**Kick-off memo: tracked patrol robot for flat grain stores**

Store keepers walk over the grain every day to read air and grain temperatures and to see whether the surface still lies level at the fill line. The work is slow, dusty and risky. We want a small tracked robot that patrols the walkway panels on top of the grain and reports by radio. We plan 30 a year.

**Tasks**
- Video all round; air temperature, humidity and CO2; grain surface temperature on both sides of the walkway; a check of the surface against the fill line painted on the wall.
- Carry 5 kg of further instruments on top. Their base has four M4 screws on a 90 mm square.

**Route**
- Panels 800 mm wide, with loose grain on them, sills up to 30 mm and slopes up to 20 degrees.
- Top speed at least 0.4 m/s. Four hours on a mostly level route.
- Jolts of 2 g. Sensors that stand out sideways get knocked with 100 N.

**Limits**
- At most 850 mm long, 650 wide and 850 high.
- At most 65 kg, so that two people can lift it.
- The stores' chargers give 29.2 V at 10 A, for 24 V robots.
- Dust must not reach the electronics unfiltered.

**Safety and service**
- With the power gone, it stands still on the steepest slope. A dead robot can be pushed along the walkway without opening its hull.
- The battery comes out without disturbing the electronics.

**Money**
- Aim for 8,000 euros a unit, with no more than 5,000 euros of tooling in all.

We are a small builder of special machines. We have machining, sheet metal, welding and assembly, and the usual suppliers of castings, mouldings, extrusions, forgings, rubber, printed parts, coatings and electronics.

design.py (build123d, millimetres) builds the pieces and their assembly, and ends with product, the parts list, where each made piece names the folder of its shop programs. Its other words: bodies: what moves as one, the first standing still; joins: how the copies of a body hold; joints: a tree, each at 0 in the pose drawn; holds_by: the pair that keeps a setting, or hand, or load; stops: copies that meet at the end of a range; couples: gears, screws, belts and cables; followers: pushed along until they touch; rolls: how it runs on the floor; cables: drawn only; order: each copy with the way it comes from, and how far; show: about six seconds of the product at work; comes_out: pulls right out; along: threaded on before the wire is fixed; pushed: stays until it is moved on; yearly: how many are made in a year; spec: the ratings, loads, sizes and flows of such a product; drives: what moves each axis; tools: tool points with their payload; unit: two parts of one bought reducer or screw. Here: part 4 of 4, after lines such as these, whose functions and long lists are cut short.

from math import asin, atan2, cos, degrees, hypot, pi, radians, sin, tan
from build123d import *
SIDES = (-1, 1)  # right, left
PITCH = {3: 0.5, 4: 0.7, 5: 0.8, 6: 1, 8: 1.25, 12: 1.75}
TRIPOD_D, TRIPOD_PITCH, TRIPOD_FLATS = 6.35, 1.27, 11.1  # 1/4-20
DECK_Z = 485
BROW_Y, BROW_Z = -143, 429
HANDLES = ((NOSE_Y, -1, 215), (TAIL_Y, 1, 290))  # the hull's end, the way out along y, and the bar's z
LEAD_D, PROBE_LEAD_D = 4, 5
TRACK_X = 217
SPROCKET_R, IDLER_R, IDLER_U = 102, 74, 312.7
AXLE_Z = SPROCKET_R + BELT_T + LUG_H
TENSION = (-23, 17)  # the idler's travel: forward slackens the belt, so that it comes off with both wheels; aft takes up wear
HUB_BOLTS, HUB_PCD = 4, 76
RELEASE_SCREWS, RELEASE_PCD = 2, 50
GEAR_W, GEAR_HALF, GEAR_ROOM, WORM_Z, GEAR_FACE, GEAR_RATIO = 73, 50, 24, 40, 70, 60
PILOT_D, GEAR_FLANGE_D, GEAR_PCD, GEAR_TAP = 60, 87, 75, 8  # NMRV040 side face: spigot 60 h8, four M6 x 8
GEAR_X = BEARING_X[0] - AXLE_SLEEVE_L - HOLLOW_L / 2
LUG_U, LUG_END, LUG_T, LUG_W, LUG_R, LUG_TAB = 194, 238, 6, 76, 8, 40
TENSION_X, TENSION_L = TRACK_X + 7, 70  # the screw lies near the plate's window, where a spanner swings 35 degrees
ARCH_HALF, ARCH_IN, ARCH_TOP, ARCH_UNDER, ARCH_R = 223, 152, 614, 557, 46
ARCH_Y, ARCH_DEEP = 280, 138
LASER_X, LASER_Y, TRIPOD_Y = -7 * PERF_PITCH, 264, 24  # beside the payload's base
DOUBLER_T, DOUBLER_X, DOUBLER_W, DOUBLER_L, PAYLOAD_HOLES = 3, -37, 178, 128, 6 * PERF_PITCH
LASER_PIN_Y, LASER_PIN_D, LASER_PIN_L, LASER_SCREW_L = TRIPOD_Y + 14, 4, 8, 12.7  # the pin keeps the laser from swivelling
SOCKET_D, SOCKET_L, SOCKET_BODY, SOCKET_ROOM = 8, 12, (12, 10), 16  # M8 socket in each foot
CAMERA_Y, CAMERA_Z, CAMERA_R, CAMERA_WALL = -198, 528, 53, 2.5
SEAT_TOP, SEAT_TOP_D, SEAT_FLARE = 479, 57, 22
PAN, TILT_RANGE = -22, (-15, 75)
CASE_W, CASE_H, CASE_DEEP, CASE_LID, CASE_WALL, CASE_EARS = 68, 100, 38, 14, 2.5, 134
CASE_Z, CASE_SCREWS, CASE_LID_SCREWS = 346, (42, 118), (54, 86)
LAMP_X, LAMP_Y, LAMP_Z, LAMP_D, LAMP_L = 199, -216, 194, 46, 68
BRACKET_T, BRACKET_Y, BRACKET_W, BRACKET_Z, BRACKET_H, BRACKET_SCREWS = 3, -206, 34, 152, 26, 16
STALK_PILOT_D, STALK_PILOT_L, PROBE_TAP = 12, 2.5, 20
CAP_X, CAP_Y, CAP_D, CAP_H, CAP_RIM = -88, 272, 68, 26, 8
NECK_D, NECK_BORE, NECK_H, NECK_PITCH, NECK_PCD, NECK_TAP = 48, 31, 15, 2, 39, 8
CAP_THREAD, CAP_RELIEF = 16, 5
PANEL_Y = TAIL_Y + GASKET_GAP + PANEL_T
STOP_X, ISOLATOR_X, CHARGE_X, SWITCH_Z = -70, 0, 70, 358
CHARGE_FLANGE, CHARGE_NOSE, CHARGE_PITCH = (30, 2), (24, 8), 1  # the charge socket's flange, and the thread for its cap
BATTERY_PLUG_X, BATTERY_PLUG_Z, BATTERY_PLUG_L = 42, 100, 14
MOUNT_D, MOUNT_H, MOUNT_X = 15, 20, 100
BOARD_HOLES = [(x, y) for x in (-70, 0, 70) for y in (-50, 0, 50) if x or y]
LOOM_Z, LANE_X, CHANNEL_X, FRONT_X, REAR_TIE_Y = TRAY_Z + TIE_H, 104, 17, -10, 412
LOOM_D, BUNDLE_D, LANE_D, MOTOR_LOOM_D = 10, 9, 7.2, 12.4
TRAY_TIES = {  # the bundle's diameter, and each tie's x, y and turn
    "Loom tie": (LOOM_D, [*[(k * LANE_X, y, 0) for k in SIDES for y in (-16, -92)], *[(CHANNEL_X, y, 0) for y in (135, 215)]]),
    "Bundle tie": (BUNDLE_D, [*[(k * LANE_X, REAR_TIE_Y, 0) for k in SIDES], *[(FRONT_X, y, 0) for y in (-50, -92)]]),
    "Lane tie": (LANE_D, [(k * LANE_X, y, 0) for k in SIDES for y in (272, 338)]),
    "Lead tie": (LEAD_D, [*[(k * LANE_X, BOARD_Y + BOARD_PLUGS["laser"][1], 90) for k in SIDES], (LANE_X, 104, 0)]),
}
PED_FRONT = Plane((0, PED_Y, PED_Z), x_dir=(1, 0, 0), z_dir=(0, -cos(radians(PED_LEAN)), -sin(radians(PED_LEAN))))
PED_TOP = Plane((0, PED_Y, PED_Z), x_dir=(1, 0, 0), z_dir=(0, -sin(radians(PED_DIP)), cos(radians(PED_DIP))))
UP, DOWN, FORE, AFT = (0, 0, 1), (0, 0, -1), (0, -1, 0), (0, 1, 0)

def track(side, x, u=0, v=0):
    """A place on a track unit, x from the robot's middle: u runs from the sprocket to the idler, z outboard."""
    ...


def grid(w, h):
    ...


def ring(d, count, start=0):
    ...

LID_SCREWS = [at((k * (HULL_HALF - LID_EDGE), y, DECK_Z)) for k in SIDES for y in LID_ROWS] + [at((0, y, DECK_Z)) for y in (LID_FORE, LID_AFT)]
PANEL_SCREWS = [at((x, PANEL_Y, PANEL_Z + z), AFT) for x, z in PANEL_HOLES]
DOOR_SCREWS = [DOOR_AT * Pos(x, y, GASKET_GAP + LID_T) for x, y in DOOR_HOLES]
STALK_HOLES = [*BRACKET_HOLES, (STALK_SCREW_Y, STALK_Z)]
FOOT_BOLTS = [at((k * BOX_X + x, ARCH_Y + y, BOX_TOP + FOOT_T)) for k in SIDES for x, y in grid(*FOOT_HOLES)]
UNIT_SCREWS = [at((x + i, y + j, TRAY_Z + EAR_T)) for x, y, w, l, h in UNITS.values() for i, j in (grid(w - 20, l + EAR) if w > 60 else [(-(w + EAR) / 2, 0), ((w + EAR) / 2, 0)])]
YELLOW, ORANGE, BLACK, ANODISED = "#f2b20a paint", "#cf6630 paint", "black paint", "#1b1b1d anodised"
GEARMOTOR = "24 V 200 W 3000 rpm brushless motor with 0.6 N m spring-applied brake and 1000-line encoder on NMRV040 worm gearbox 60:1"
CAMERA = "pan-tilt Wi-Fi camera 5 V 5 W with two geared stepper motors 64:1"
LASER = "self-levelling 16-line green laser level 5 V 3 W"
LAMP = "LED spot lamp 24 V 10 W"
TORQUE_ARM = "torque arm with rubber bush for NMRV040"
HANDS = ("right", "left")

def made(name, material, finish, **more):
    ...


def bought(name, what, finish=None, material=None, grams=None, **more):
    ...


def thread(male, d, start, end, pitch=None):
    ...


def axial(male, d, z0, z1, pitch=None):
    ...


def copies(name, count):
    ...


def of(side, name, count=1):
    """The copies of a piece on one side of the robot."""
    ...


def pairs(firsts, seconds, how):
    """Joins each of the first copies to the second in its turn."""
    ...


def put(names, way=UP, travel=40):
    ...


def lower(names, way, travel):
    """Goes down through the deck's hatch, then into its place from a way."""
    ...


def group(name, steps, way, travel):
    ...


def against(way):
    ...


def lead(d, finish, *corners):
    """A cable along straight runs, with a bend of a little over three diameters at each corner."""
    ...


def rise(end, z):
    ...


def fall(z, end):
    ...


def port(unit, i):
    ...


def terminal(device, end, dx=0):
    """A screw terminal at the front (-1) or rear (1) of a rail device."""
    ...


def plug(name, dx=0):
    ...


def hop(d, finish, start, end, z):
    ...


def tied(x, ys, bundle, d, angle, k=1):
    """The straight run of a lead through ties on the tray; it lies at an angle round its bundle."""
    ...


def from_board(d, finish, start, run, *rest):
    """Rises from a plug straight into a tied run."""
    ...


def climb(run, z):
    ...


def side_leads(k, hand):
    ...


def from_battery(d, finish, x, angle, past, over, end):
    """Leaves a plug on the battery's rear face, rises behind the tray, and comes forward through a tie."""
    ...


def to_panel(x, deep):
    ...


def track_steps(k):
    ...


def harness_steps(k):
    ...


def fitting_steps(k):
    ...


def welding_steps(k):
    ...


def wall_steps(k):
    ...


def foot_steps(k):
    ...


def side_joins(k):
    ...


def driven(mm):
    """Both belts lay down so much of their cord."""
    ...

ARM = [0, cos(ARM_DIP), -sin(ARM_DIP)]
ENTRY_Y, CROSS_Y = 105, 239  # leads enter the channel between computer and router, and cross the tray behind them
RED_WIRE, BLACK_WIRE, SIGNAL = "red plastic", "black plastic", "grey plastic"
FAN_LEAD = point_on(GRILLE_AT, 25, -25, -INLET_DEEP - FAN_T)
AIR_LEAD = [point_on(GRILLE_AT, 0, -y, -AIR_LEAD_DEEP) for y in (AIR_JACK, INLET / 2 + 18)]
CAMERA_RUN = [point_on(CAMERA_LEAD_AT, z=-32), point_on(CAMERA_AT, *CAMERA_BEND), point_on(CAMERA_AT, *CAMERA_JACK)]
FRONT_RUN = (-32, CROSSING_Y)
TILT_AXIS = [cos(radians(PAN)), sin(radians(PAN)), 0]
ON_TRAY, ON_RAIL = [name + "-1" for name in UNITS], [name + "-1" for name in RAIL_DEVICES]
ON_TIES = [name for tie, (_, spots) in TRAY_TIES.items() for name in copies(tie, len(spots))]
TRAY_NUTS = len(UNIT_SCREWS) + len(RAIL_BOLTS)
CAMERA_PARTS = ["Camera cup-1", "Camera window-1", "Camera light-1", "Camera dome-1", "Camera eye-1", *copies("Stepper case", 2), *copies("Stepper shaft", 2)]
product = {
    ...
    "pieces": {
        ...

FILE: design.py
        **made("Arch doubler", "stainless steel 304", "stainless steel", threads=[thread(False, 4, (x, y, 0), (x, y, -DOUBLER_T)) for x, y in grid(PAYLOAD_HOLES, PAYLOAD_HOLES)]),
        **made("Stalk flange", "stainless steel 304", "stainless steel"),
        **made("Stalk arm", "stainless steel 304", "stainless steel"),
        **made("Stalk sleeve", "stainless steel 304", "stainless steel", threads=[axial(False, 12, 0, PROBE_TAP, 1)]),
        **made("Camera seat", "PA12", "white plastic"),
        **made("Battery bracket", "steel DC01", "zinc steel"),
        **made("Backstop", "steel DC01", "zinc steel"),
        **made("Electronics tray", "aluminium 5052-H32", "aluminium"),
        **made("Controller board", "FR4", "green plastic"),

        **bought("Track", "rubber track belt 120 x 60 x 20", "black rubber", "rubber NR", 1900),
        **bought("Gear case", GEARMOTOR, "aluminium", "aluminium", 1450,
                 threads=[thread(False, 6, (k * GEAR_W / 2, y, z), (k * (GEAR_W / 2 - GEAR_TAP), y, z)) for k in SIDES for y, z in ring(GEAR_PCD, 4, 45)]),
        **bought("Worm wheel", GEARMOTOR, "bronze", "bronze", 620),
        **bought("Worm", GEARMOTOR, "steel", "steel", 200),
        **bought("Motor stator", GEARMOTOR, BLACK, "aluminium", 760),
        **bought("Motor rotor", GEARMOTOR, "steel", "steel", 380),
        **bought("Motor brake", GEARMOTOR, BLACK, "steel", 300),
        **bought("Motor encoder", GEARMOTOR, "black plastic", "plastic", 60),
        **bought("Torque arm", TORQUE_ARM, "zinc steel", "steel", 200),
        **bought("Torque bush", TORQUE_ARM, "black rubber", "steel and rubber", 30),
        **{k: v for name in ("Drive bearing inner", "Drive bearing outer") for k, v in bought(name, "BEARING 6204").items()},
        **{k: v for name in ("Idler bearing inner", "Idler bearing outer") for k, v in bought(name, "BEARING 6004").items()},
        **bought("Shaft seal", "radial shaft seal 20 x 35 x 7 with dust lip", "black rubber", "rubber NBR", 8),
        **bought("Circlip", "internal circlip DIN 472, 47 x 1.75", "blackened steel", "spring steel", 6.1, flexible=True),
        **bought("Shaft clip", "external circlip DIN 471, 18 x 1.2", "blackened steel", "spring steel", 1.1, flexible=True),
        **bought("Sprocket washer", "large washer DIN 9021 M6", "zinc steel", "steel", 2.8),
        **bought("Foam pad", "self-adhesive foam pad 30 x 30 x 4", "black rubber", "foam", 0.5),
        **bought("Key", "parallel key DIN 6885 A 6 x 6 x 28", "steel", "steel", 8),
        **bought("Battery", "LiFePO4 battery pack 25.6 V 24 Ah with handle, 60 A BMS protection, thermistor and fused 10 A charge port", "#2456a8 plastic", "plastic", 5400),
        **bought("Motor drive", "dual brushless servo drive 24 V 2 x 20 A with two brake outputs, RS-485", ANODISED, "aluminium", 420),
        **bought("Computer", "fanless industrial computer 12 V 15 W", "dark grey paint", "aluminium", 520),
        **bought("Router", "Wi-Fi and 4G router 12 V 5 W", "dark grey paint", "steel", 210),
        **bought("Air sensor", "temperature, humidity and CO2 sensor module 24 V 0.5 W, RS-485", "green plastic", "plastic", 8),
        **bought("Gyroscope", "gyroscope sensor module 5 V 0.2 W", "black plastic", "plastic", 30),
        **bought("Rail", "DIN rail TS35 x 7.5, 176 long", "zinc steel", "steel", 60),
        **bought("Fuse holder", "DIN rail fuse holder with 50 A fuse", "white plastic", "plastic", 90),
        **bought("Plus terminal", "DIN rail terminal block 76 A with 5 A fused taps", "red plastic", "plastic", 45),
        **bought("Minus terminal", "DIN rail terminal block 76 A", "blue plastic", "plastic", 40),
        **bought("Contactor", "sealed DIN rail DC contactor 50 A, coil 24 V 3 W", "grey plastic", "plastic", 260),
        **bought("Converter", "DIN rail DC-DC converter 24 V to 12 V 30 W, fused", "grey plastic", "plastic", 130),
        **bought("Charge diode", "DIN rail ideal-diode module 60 V 20 A, with a through terminal for the return", "grey plastic", "plastic", 70),
        **bought("End clamp", "screw end clamp for DIN rail TS35", "grey plastic", "plastic", 15),
        **bought("Stop button", "emergency stop switch, 22 mm mushroom, 24 V 3 A", "red plastic", "plastic", 60, threads=[axial(True, 22, 30, 44, 1)]),
        **bought("Isolator", "battery isolator switch 48 V 100 A", "red plastic", "plastic", 110),
        **bought("Charge socket", "22 mm panel socket, 2 poles of 10 A and 2 signal poles, IP67", "black plastic", "plastic", 22,
                 threads=[axial(True, 22, 10, 24, 1), axial(True, CHARGE_NOSE[0], 24 + CHARGE_FLANGE[1], 24 + CHARGE_FLANGE[1] + CHARGE_NOSE[1], CHARGE_PITCH)]),
        **bought("Charge cap", "sealing cap M24 x 1 for the panel socket", "black plastic", "plastic", 5, threads=[axial(False, CHARGE_NOSE[0], 0, CHARGE_NOSE[1] - 1, CHARGE_PITCH)]),
        **bought("Service socket", "22 mm panel socket, USB", "black plastic", "plastic", 20, threads=[axial(True, 22, 10, 24, 1)]),
        **bought("Arch socket", "M8 panel socket, 4 poles, 3 A", "zinc steel", "brass", 6, threads=[axial(True, SOCKET_D, SOCKET_BODY[1], SOCKET_BODY[1] + SOCKET_L, 0.5)]),
        **bought("Panel ring nut", "ring nut M22 x 1", "zinc steel", "brass", 5, threads=[axial(False, 22, 0, 4, 1)]),
        **bought("Antenna", "bulkhead rod antenna, 1/4-36 SMA", "black plastic", "plastic", 24, threads=[thread(True, 6.35, (0, 0, 0), (0, -10, 0), 0.706)]),
        **bought("Antenna nut", "SMA nut 1/4-36", "brass", "brass", 1, threads=[axial(False, 6.35, 0, 3, 0.706)]),
        **bought("Fan", "fan 80 x 25, 24 V 2 W", "black plastic", "plastic", 80),
        **bought("Filter", "open-cell dust filter mat, disc 79 x 6", "white foam", "foam", 1),
        **bought("Camera cup", CAMERA, "white plastic", "ABS", 110, threads=[axial(False, TRIPOD_D, SEAT_TOP - CAMERA_Z, SEAT_TOP - CAMERA_Z + 7, TRIPOD_PITCH)]),
        **bought("Camera window", CAMERA, "black plastic", "PC", 3),
        **bought("Camera light", CAMERA, "#5df0b0 plastic", "PC", 0.1),
        **bought("Camera dome", CAMERA, "black plastic", "ABS", 55),
        **bought("Camera eye", CAMERA, "#34363c plastic", "ABS", 45),
        **bought("Stepper case", CAMERA, "zinc steel", "steel", 30),
        **bought("Stepper shaft", CAMERA, "brass", "brass", 2),
        **bought("Laser level", LASER, "#12363a plastic", "ABS", 820, threads=[thread(False, TRIPOD_D, (0, TRIPOD_Y, 0), (0, TRIPOD_Y, 8), TRIPOD_PITCH)]),
        **bought("Laser window", LASER, "#5df0b0 plastic", "glass", 15),
        **bought("Laser screw", "socket screw 1/4-20 x 1/2", "stainless steel", "stainless steel", 5, threads=[axial(True, TRIPOD_D, 0, -LASER_SCREW_L, TRIPOD_PITCH)]),
        **bought("Camera screw", "hexagon screw 1/4-20 x 9", "stainless steel", "stainless steel", 5, threads=[axial(True, TRIPOD_D, 0, -9, TRIPOD_PITCH)]),
        **bought("Beacon", "LED indicator M12, 24 V 0.5 W", "white plastic", "PC", 8, threads=[axial(True, 12, 0, 14, 1)]),
        **bought("Beacon nut", "ring nut M12 x 1", "zinc steel", "brass", 1.4, threads=[axial(False, 12, 0, 3, 1)]),
        **bought("Sensor case", "flanged ABS enclosure 100 x 68 x 50, base", "#dfe3e6 plastic", "ABS", 62,
                 threads=[thread(False, 3, (x, y, CASE_DEEP), (x, y, CASE_DEEP - 9)) for x, y in grid(*CASE_LID_SCREWS)]),
        **bought("Sensor lid", "flanged ABS enclosure 100 x 68 x 50, lid", "#dfe3e6 plastic", "ABS", 30),
        **bought("Range module", "ultrasonic range sensor module 5 V 0.1 W", "dark grey plastic", "plastic", 12),
        **bought("Lamp", LAMP, "aluminium", "aluminium", 130, threads=[thread(True, 6, (0, BRACKET_Y - LAMP_Y, BRACKET_Z - LAMP_Z), (0, BRACKET_Y - LAMP_Y, BRACKET_Z - LAMP_Z - 11))]),
        **bought("Lamp lens", LAMP, "white plastic", "glass", 12),
        **bought("Probe", "infrared temperature sensor M12 x 1, 24 V 0.5 W, RS-485", "stainless steel", "stainless steel", 25, threads=[axial(True, 12, 9, 39, 1)]),
        **bought("Rubber mount", "rubber vibration mount 15 x 20, M4 stud and socket", "black rubber", "steel and rubber", 9, threads=[axial(True, 4, 0, -8), axial(False, 4, MOUNT_H, MOUNT_H - 8)]),
        **bought("Grommet", "slit cable grommet 12 x 4", "black rubber", "rubber EPDM", 1),
        **bought("Gland", "GLAND M12", "light grey plastic"),
        **{k: v for name, (bundle, _) in TRAY_TIES.items() for k, v in bought(name, f"push-mount stand-off cable tie, pulled to {bundle}", "black plastic", "PA6", 2).items()},
        **bought("Motor tie", f"push-mount cable tie, pulled to {MOTOR_LOOM_D}", "black plastic", "PA6", 2),

        # Screws without a nylon-insert nut or a spring washer are set with thread lock.
        **{name: {"bought": what, "finish": "zinc steel"} for what, names in {
            "CLINCH M4": ("Grille nut", "Seat nut", "Case nut", "Foot nut", "Bearer nut", "Tray nut", "Isolator nut", "Backstop nut"),
            "CLINCH M5": ("Bracket nut", "Cradle nut"),
            "STUD M8x16": ("Track stud",),
            "STUD M8x45": ("Housing stud",),
            "STUD M10x40": ("Torque pin",),
            "STANDOFF M3x10": ("Board post",),
            "STANDOFF M4x4": ("Lid post", "Door post", "Panel post"),
            "STANDOFF M4x8": ("Outlet post",),
            "ISO10642 M4x8": ("Lid screw", "Door screw"),
            "ISO7045 M3x6": ("Board screw",),
            "ISO7045 M3x8": ("Neck screw",),
            "ISO7045 M3x16": ("Sensor lid screw",),
            "TAPPING 2.9x9.5": ("Module screw", "Inlet screw", "Cassette screw"),
            "ISO7380 M4x6": ("Rail screw", "Hatch screw"),
            "ISO7380 M4x8": ("Tray screw", "Unit screw", "Panel screw", "Case screw", "Foot screw", "Seat screw", "Grille screw", "Outlet screw", "Backstop screw"),
            "ISO7380 M4x10": ("Isolator screw",),
            "ISO7380 M4x30": ("Fan screw",),
            "ISO7380 M5x8": ("Cradle screw", "Arch screw"),
            "ISO7380 M5x12": ("Stalk screw",),
            "ISO7380 M5x16": ("Bracket screw",),
            "ISO7380 M8x16": ("Standoff screw", "Handle screw"),
            "ISO7380 M6x12": ("Arm screw",),
            "DIN137 M6": ("Arm washer",),
            "ISO4032 M8": ("Housing nut",),
            "ISO4762 M8x16": ("Shaft screw",),  # 8 N m; the key carries the torque
            "DIN137 M8": ("Spring washer", "Housing washer"),
            "ISO7040 M6": ("Sprocket nut", "Lamp nut"),
            "ISO7040 M10": ("Torque nut",),
            "ISO7040 M12": ("Axle nut",),
            "ISO4035 M12x1.5": ("Gland nut",),
            "ISO4035 M8x0.5": ("Socket nut",),
            "ISO4035 M12x1": ("Probe locknut",),
        }.items() for name in names},
        # The arch's nuts are the precipitation-hardened kind for stainless sheet up to HRB 90, passivated and unplated.
        **bought("Arch nut", "CLINCH M5", "stainless steel", "hardened stainless steel A286"),
        **bought("Hatch nut", "CLINCH M4", "stainless steel", "hardened stainless steel A286"),
        **bought("Laser pin", "ISO2338 4x8", "stainless steel"),
        **bought("Laser washer", "ISO7089 M6", "stainless steel"),
        **bought("Release screw", "ISO4762 M6x10", "blackened steel"),
        **bought("Release washer", "DIN137 M6", "blackened steel"),
        **bought("Fan insert", "INSERT M4x6"),
        **bought("Plate screw", "ISO7380 M8x12", "blackened steel"),
        **bought("Axle washer", "ISO7089 M12", "blackened steel"),
        **bought("Sprocket bolt", "ISO4762 M6x40", "blackened steel"),
        **bought("Tension screw", "ISO4017 M8x70", "blackened steel"),
        **bought("Tension locknut", "ISO4032 M8", "blackened steel"),
    },
    "bodies": {
        "frame": ["Nose and belly-1"],
        **{f"{hand} {body}": [c for name, count in parts for c in of(k, name, count)] for k, hand in zip(SIDES, HANDS) for body, parts in {
            "sprocket": [("Worm wheel", 1), ("Drive shaft", 1), ("Drive bearing inner", 2), ("Key", 2), ("Sprocket hub", 1), ("Sprocket disc", 1), ("Sprocket drum", 2),
                         ("Sprocket bolt", HUB_BOLTS), ("Sprocket washer", HUB_BOLTS), ("Sprocket nut", HUB_BOLTS), ("End washer", 1), ("Spring washer", 1), ("Shaft screw", 1),
                         ("Drive ring", 1), ("Release screw", RELEASE_SCREWS), ("Release washer", RELEASE_SCREWS), ("Gear sleeve", 1), ("Shaft clip", 1)],
            "rotor": [("Worm", 1), ("Motor rotor", 1)],
            "idler": [("Idler wheel", 1), ("Idler bearing outer", 2)],
            "axle": [("Idler axle", 1), ("Idler bearing inner", 2), ("Bearing spacer", 1), ("Axle sleeve", 2), ("Yoke bridge", 1), ("Inner yoke arm", 1), ("Outer yoke arm", 1), ("Axle washer", 1), ("Axle nut", 1)],
            "tensioner": [("Tension screw", 1)],
        }.items()},
        "camera dome": ["Camera dome-1", "Stepper shaft-1", "Stepper case-2"],
        "camera eye": ["Camera eye-1", "Stepper shaft-2"],
        "cap": ["Cap-1"],
        "charge cap": ["Charge cap-1"],
    },
    "joins": [  # Sheet is TIG stitch-welded and ground flush; the hull's seams are sealed before coating.
        ["Tail and deck-1", "Nose and belly-1", "weld"], ["Pedestal-1", "Nose and belly-1", "weld"],
        *pairs(["Crossmember-2", "Tail and deck-1"], ["Battery cradle-1"], "weld"),
        *side_joins(-1), *side_joins(1),
        *pairs(copies("Lid post", len(LID_SCREWS)) + copies("Door post", len(DOOR_SCREWS)) + copies("Panel post", len(PANEL_SCREWS)), ["Tail and deck-1"], "press"),
        *pairs(copies("Grille nut", 4) + copies("Seat nut", 2), ["Pedestal-1"], "press"),
        *pairs(copies("Case nut", 8), copies("Side box", 2), "press"),
        *pairs(copies("Foot nut", len(FOOT_BOLTS)), copies("Arch pad", 2), "press"),
        *pairs(copies("Bearer nut", 4), copies("Tray bearer", 2), "press"),
        *pairs(copies("Bracket nut", 2 * len(STALK_HOLES)), copies("Nose pad", 2), "press"),
        ["Cradle nut-1", "Battery cradle-1", "press"],
        *pairs(copies("Backstop nut", 2), ["Backstop-1"], "press"),
        *pairs(copies("Outlet post", 4), ["Battery door-1"], "press"),
        *pairs(copies("Tray nut", TRAY_NUTS) + copies("Board post", len(BOARD_HOLES)), ["Electronics tray-1"], "press"),
        *pairs(copies("Isolator nut", 2), ["Rear panel-1"], "press"),
        *pairs(copies("Arch nut", 4), ["Arch skin-1"], "press"),
        *pairs(copies("Hatch nut", 2), ["Arch liner-1"], "press"),
        *pairs(copies("Fan insert", 4), ["Filter housing-1"], "press"),
        ["Arch doubler-1", "Arch skin-1", "weld"], ["Laser pin-1", "Arch doubler-1", "press"],
        *pairs(ON_RAIL, ["Rail-1"], "snap"),
        *pairs(copies("End clamp", 2), ["Rail-1"], "clamp"),
        *pairs(ON_TIES, ["Electronics tray-1"], "snap"),
        *pairs(copies("Circlip", 2), copies("Bearing housing", 2), "snap"),
        *pairs(copies("Foam pad", 3), ["Battery bracket-1", "Backstop-1", "Backstop-1"], "glue"),
    ],
    "joints": [
        *[joint for k, hand in zip(SIDES, HANDS) for joint in (
            {"name": f"{hand} track", "type": "hinge", "on": "frame", "moves": f"{hand} sprocket", "at": [k * TRACK_X, 0, AXLE_Z], "axis": [1, 0, 0]},
            {"name": f"{hand} rotor", "type": "hinge", "on": "frame", "moves": f"{hand} rotor", "at": [k * GEAR_X, GEAR_FACE, AXLE_Z + WORM_Z], "axis": [0, 1, 0]},
            # Its range is the idler's travel: backed out further, the screw leaves the yoke and has no stop
            {"name": f"{hand} tensioner", "type": "screw", "on": "frame", "moves": f"{hand} tensioner", "at": list(track(k, TENSION_X, LUG_U).position), "axis": ARM, "pitch": PITCH[8],
             "range": [360 * mm / PITCH[8] for mm in TENSION]},
            # The belt is set to sag 15 on top, and is drawn straight; the idler goes aft only as far as its belt has lengthened
            {"name": f"{hand} tension", "type": "slide", "on": "frame", "moves": f"{hand} axle", "at": list(track(k, TRACK_X, IDLER_U).position), "axis": ARM, "range": list(TENSION),
             "holds_by": of(k, "Axle washer") + of(k, "Outer plate")},
            {"name": f"{hand} idler", "type": "hinge", "on": f"{hand} axle", "moves": f"{hand} idler", "at": list(track(k, TRACK_X, IDLER_U).position), "axis": [1, 0, 0]})],
        {"name": "pan", "type": "hinge", "on": "frame", "moves": "camera dome", "at": [0, CAMERA_Y, CAMERA_Z], "axis": [0, 0, 1], "range": [-175 - PAN, 175 - PAN]},
        {"name": "tilt", "type": "hinge", "on": "camera dome", "moves": "camera eye", "at": [0, CAMERA_Y, CAMERA_Z], "axis": against(TILT_AXIS), "range": list(TILT_RANGE)},
        {"name": "cap", "type": "screw", "on": "frame", "moves": "cap", "at": [CAP_X, CAP_Y, DECK_Z], "axis": [0, 0, 1], "pitch": NECK_PITCH, "range": [0, 360 * CAP_THREAD / NECK_PITCH], "comes_out": True},
        {"name": "charge cap", "type": "screw", "on": "frame", "moves": "charge cap", "at": [CHARGE_X, PANEL_Y, SWITCH_Z], "axis": list(AFT), "pitch": CHARGE_PITCH,
         "range": [0, 360 * (CHARGE_NOSE[1] - 1) / CHARGE_PITCH], "comes_out": True},
    ],
    "stops": [{"joint": f"{hand} tension", "at": mm, "between": of(k, "Idler axle") + of(k, plate)} for k, hand in zip(SIDES, HANDS) for mm, plate in zip(TENSION, ("Inner plate", "Outer plate"))],
    # The screw pushes the yoke aft, and the belt's pull keeps the yoke on the screw
    "followers": [{"joint": f"{hand} tension", "between": of(k, "Yoke bridge") + of(k, "Tension screw"), "pushed": True} for k, hand in zip(SIDES, HANDS)],
    "couples": [couple for k, hand in zip(SIDES, HANDS) for couple in (
        {"follows": f"{hand} rotor", "drive": f"{hand} track", "ratio": GEAR_RATIO, "between": of(k, "Worm") + of(k, "Worm wheel"), "unit": True},
        {"follows": f"{hand} idler", "drive": f"{hand} track", "between": of(k, "Idler wheel") + of(k, "Sprocket disc"), "belt": of(k, "Track")[0]})],
    # 0.64 N m x 60 x 0.55 worm efficiency = 21 N m at 50 rpm, twice that at peak. With its payload on 20 degrees of grain, speeding up, it needs 19.7.
    # The worm runs backward once it turns, so each motor has a brake: 0.6 N m x 60 = 36 N m, against 10.9 N m on that slope.
    "drives": [
        *[{"joint": f"{hand} track", "by": of(k, "Motor stator") + of(k, "Motor rotor"), "rated": 21, "peak": 42, "speed": 300, "brake": True} for k, hand in zip(SIDES, HANDS)],
        {"joint": "pan", "by": ["Stepper case-1", "Stepper shaft-1"], "rated": 0.03, "peak": 0.035, "speed": 50},
        {"joint": "tilt", "by": ["Stepper case-2", "Stepper shaft-2"], "rated": 0.03, "peak": 0.035, "speed": 30},
    ],
    "tools": [{"on": "Arch doubler-1", "at": [0, ARCH_Y, ARCH_TOP], "payload_kg": 5}],
    # Each belt runs on its two wheels alone, and nothing rubs on it.
    "rolls": {"along": [0, -1, 0], "wheels": []},

    # Supply: battery 25.6 V, 24 Ah, cut off at 60 A -> 50 A fuse -> isolator -> plus terminal; 43 A at peak; 6 mm2 silicone wire, return by the minus terminal.
    # Drive rail, 24 V, 20 A rated, 40 A peak: plus terminal -> contactor -> dual drive -> each motor (4 x 2.5 mm2), its encoder (8 x 0.14 mm2) and its brake (0.25 A, 2 x 0.5 mm2).
    # Stop loop, 24 V, 0.13 A: board -> stop button -> contactor coil -> the board's watchdog switch; either one drops the drive rail alone, and both brakes close.
    # 12 V rail, 2.5 A: converter -> computer and router; four coaxial leads from the router to the antennas.
    # Board rails, 24 V: a 3 A fuse for the stop loop and the 5 V converter; 1 A for the left lamp, probe, beacon and fan; 1 A for the right lamp, probe and air sensor.
    # Computer, drive, probes, air sensor and gyroscope share one RS-485 bus, terminated and biased on the board.
    # 5 V rail, 3 A, on the board: camera with its two steppers, laser level (switched), range modules and gyroscope.
    # Charging, 29.2 V, 10 A: capped socket -> blocking diode -> the battery's fused charge port, so the socket's poles are dead until a charger feeds them.
    # The charger's plug bridges the socket's other two poles; the board reads that loop, and keeps the contactor open while it is closed.
    # 24 V loads plug in by 3.5 mm screw plugs; 5 V loads by JST PH plugs, so neither fits the other's socket. Plugs go on after threading.
    # The stop button's lead ends in a JST XH plug of four poles and the coil's in one of two, so they can't change places.
    # Laser and beacon use different poles of their M8 sockets. Glands grip the leads that leave the hull, and ties hold the looms inside.
    "cables": [
        from_battery(4.5, RED_WIRE, -BATTERY_PLUG_X - 6, 0, 30, 402, terminal("Fuse holder", -1)),
        from_battery(4.5, BLACK_WIRE, -BATTERY_PLUG_X + 6, 180, 20, 422, terminal("Minus terminal", 1, 4)),
        from_battery(5, "black rubber", BATTERY_PLUG_X, 0, 20, 392, terminal("Charge diode", -1)),
        lead(5, "black rubber", *rise(terminal("Charge diode", 1), 396), *fall(396, (CHARGE_X, 445, SWITCH_Z + 4)), (CHARGE_X, PANEL_Y - 24, SWITCH_Z + 4)),
        from_board(LEAD_D, SIGNAL, plug("charger"), tied(LANE_X, (plug("charger")[1], 230), LEAD_D, LEAD_D, 0), *tied(LANE_X, (256, 352), LANE_D, LEAD_D, 270),
                   *tied(LANE_X, (385, 425), BUNDLE_D, LEAD_D, 180), (CHARGE_X, 448, SWITCH_Z - 4), (CHARGE_X, PANEL_Y - 24, SWITCH_Z - 4)),
        lead(4.5, RED_WIRE, *rise(terminal("Fuse holder", 1), 394), (-10, 426, 394), *to_panel(-10, 36)),
        lead(4.5, RED_WIRE, *rise(terminal("Plus terminal", 1, 4), 408), (10, 426, 408), *to_panel(10, 36)),
        hop(4.5, RED_WIRE, terminal("Plus terminal", -1, 4), terminal("Contactor", -1, 12), 388),
        hop(4.5, RED_WIRE, terminal("Contactor", 1), port("Motor drive", 4), 398),
        hop(4.5, BLACK_WIRE, terminal("Minus terminal", -1, 4), port("Motor drive", 5), 364),
        hop(2.5, RED_WIRE, terminal("Plus terminal", 1, -4), terminal("Converter", 1, 8), 416),
        hop(2.5, BLACK_WIRE, terminal("Minus terminal", 1, -4), terminal("Converter", 1, -8), 378),
        hop(4, "black rubber", terminal("Converter", -1, -8), port("Computer", 3), 378),
        hop(4, "black rubber", terminal("Converter", -1, 8), port("Router", 1), 370),
        from_board(2.5, RED_WIRE, plug("supply", -2.5), climb(tied(CHANNEL_X, (ENTRY_Y, 227), LOOM_D, 2.5, 48), 412), *fall(412, terminal("Plus terminal", -1, -4))),
        from_board(2.5, BLACK_WIRE, plug("supply", 2.5), climb(tied(CHANNEL_X, (ENTRY_Y, 230), LOOM_D, 2.5, 0), 406), *fall(406, terminal("Minus terminal", -1, -4))),
        from_board(4, "yellow plastic", plug("stop"), tied(CHANNEL_X, (ENTRY_Y, CROSS_Y), LOOM_D, 4, 200), *tied(LANE_X, (CROSS_Y, 358), LANE_D, 4, 270, -1),
                   (-114, 385, SWITCH_Z), (-114, 426, SWITCH_Z), *to_panel(STOP_X, 44)),
        from_board(4, "yellow plastic", plug("coil"), climb(tied(CHANNEL_X, (ENTRY_Y, 231), LOOM_D, 4, 115), 392), *fall(392, terminal("Contactor", -1, -12))),
        from_board(4, SIGNAL, plug("drive"), climb(tied(CHANNEL_X, (ENTRY_Y, 236), LOOM_D, 4, 285), 360), *fall(360, port("Motor drive", 6))),
        hop(4, SIGNAL, plug("computer"), port("Computer", 0), 366),
        hop(5, "blue plastic", port("Computer", 1), port("Router", 0), 368),
        lead(4, SIGNAL, *rise((CAP_X, CAP_Y, DECK_Z - 24), 440), (CAP_X, 90, 440), (CAP_X, 90, 400), *fall(400, port("Computer", 2))),  # its loop lets the lid be lifted and unplugged
        from_board(LEAD_D, SIGNAL, plug("air"), tied(FRONT_X, FRONT_RUN, BUNDLE_D, LEAD_D, 210), *AIR_LEAD[::-1]),
        hop(4, SIGNAL, plug("gyroscope"), port("Gyroscope", 0), 342),
        from_board(LEAD_D, "black rubber", plug("camera"), tied(FRONT_X, FRONT_RUN, BUNDLE_D, LEAD_D, 90), *CAMERA_RUN),
        from_board(3, "black rubber", plug("fan"), tied(FRONT_X, FRONT_RUN, BUNDLE_D, 3, 330), (FAN_LEAD[0], BROW_Y, FAN_LEAD[2]), FAN_LEAD),
        *side_leads(-1, "right"), *side_leads(1, "left"),
    ],
    "order": [
        {"put": ["Nose and belly-1"]}, *wall_steps(-1), put(copies("Crossmember", 2), (1, 0, 0), 10),
        *[step for k in SIDES for step in group(f"bearer {k}", [put(of(k, "Tray bearer")), put(of(k, "Bearer nut", 2), DOWN, 20)], (1, 0, 0), 10)],
        *wall_steps(1), *group("cradle", [put("Battery cradle-1"), put("Cradle nut-1", DOWN, 5)], UP, 40),
        *group("tail", [put("Tail and deck-1"), put(copies("Lid post", len(LID_SCREWS)), DOWN, 8), put(copies("Door post", len(DOOR_SCREWS)), FORE, 8),
                        put(copies("Panel post", len(PANEL_SCREWS)), FORE, 8)], AFT, 640),
        *group("pedestal", [put("Pedestal-1"), put(copies("Grille nut", 4), against(PED_FRONT.z_dir), 5), put(copies("Seat nut", 2), against(PED_TOP.z_dir), 5)], FORE, 100),
        *welding_steps(-1), *welding_steps(1),
        *harness_steps(-1), *harness_steps(1),
        put("Gland-5", PED_TOP.z_dir, 15), {"put": ["Gland nut-5"], "path": [[-10 * v for v in PED_TOP.z_dir], [-30, 0, -20], [0, 70, 0], [0, 0, 120]]},
        *track_steps(-1), *track_steps(1), *fitting_steps(-1), *fitting_steps(1),
        *group("seat", [put("Camera seat-1"), put("Camera screw-1", DOWN, 20)], UP, 20), put(copies("Seat screw", 2), PED_TOP.z_dir, 15), put(CAMERA_PARTS, UP, 10),
        *group("inlet", [
            put("Filter housing-1"), *[put(names, against(PED_FRONT.z_dir), 35) for names in (copies("Fan insert", 4), "Air sensor-1", copies("Inlet screw", 2), "Fan-1", copies("Fan screw", 4))],
            *[put(names, PED_FRONT.z_dir, 12) for names in ("Filter-1", "Grille-1", copies("Cassette screw", 4))]], PED_FRONT.z_dir, 60),
        put(copies("Grille screw", 4), PED_FRONT.z_dir, 12),
        *group("bracket", [put("Battery bracket-1"), put("Foam pad-1", DOWN, 10)], UP, 420), put("Cradle screw-1", UP, 15), put("Battery-1", AFT, 270), put(copies("Rubber mount", 4), UP, 15),
        *group("tray", [
            put("Electronics tray-1"), put(copies("Tray nut", TRAY_NUTS), DOWN, 20), put(copies("Board post", len(BOARD_HOLES)), DOWN, 25),
            put(ON_TRAY), put(copies("Unit screw", len(UNIT_SCREWS)), UP, 12), put("Rail-1"), put(copies("Rail screw", 2), UP, 12),
            *[put(device, UP, 20) for device in ON_RAIL], *[put(of(k, "End clamp"), (k, 0, 0), 45) for k in SIDES], put(ON_TIES, UP, 15),
            put("Controller board-1"), put(copies("Board screw", len(BOARD_HOLES)), UP, 10)], UP, 220),
        put(copies("Tray screw", 4), UP, 12), put("Panel gasket-1", AFT, 10),
        *group("rear panel", [
            put("Rear panel-1"), put(copies("Isolator nut", 2), FORE, 5), put(["Stop button-1", "Isolator-1", "Charge socket-1"], AFT, 50),
            put(copies("Isolator screw", 2), AFT, 15), put(copies("Panel ring nut", 2), FORE, 50), put("Charge cap-1", AFT, 12)], AFT, 60),
        put(copies("Panel screw", len(PANEL_SCREWS)), AFT, 12), put(copies("Antenna", 4), AFT, 20), lower(copies("Antenna nut", 4), FORE, 60),
        put("Door gasket-1", AFT, 10),
        *group("door", [
            put("Battery door-1"), put(copies("Outlet post", 4), AFT, 12), put("Outlet filter-1", FORE, 10), put("Grille-2", FORE, 10), put(copies("Outlet screw", 4), FORE, 12),
            *group("backstop", [put("Backstop-1"), put(copies("Backstop nut", 2), FORE, 5), put("Foam pad-3", FORE, 10), put("Foam pad-2", FORE, 40)], FORE, 10),
            put(copies("Backstop screw", 2), AFT, 12)], AFT, 110),
        put(copies("Door screw", len(DOOR_SCREWS)), AFT, 12),
        put("Handle bar-1", FORE), put("Handle bar-2", AFT), *[put(of(k, "Handle screw", len(HANDLES)), (k, 0, 0), 25) for k in SIDES],
        put("Lid gasket-1"),  # In service the arch comes off first, by four screws and two plugs.
        *group("lid", [put("Lid-1"), put("Service socket-1", UP, 30), put("Panel ring nut-3", DOWN, 30), put("Cap neck-1", UP, 10), put(copies("Neck screw", 3), DOWN, 12), put("Cap-1", UP, 20)], UP, 40),
        put(copies("Lid screw", len(LID_SCREWS)), UP, 12), *foot_steps(-1), *foot_steps(1), put(copies("Foot screw", len(FOOT_BOLTS)), UP, 12),
        *group("arch", [
            put("Arch skin-1"), put("Arch doubler-1", DOWN, 10), put("Arch face-2", AFT, 10), put("Arch liner-1", FORE, 150), put("Arch face-1", FORE, 10),
            # Once the arch is welded and passivated, its nuts are clinched with a C-frame tool, through the open legs and the hatch.
            *[{"put": of(k, "Arch nut", 2), "path": [[-k * 8, 0, 0], [0, 0, -30]]} for k in SIDES],
            *[{"put": of(k, "Hatch nut"), "path": [[0, 0, 5], [-k * 25, 0, 0], [0, 0, -30]]} for k in SIDES],
            put("Laser pin-1", UP, 10), put("Gland-6", UP, 15), put("Gland nut-6", DOWN, 70), put(["Laser level-1", *copies("Laser window", 4)], UP, 10),
            put("Laser washer-1", DOWN, 70), put("Laser screw-1", DOWN, 80), put("Beacon-1", UP, 20), put("Beacon nut-1", DOWN, 70),
            put("Arch hatch-1", DOWN, 10), put(copies("Hatch screw", 2), DOWN, 12)], UP, 120),
        put(of(-1, "Arch screw", 2), (-1, 0, 0), 12), put(of(1, "Arch screw", 2), (1, 0, 0), 12),
    ],
    "show": [
        {"light": True, "seconds": 0.3},
        {"move": driven(600), "seconds": 2},
        {"move": {"pan": 115, "tilt": -15}, "seconds": 1.5},
        {"move": {"pan": -65, "tilt": 35}, "seconds": 2},
        {"move": {**driven(900), "pan": 0, "tilt": 0}, "seconds": 1.5},
    ],
    # 130 W at full speed on the walkway: 68 for electronics, lamps and brakes, 62 for the tracks.
    "spec": {"grams": 50000, "size": [569, 842, 747], "volts": 24, "watts": 130, "run_hours": 4},
}
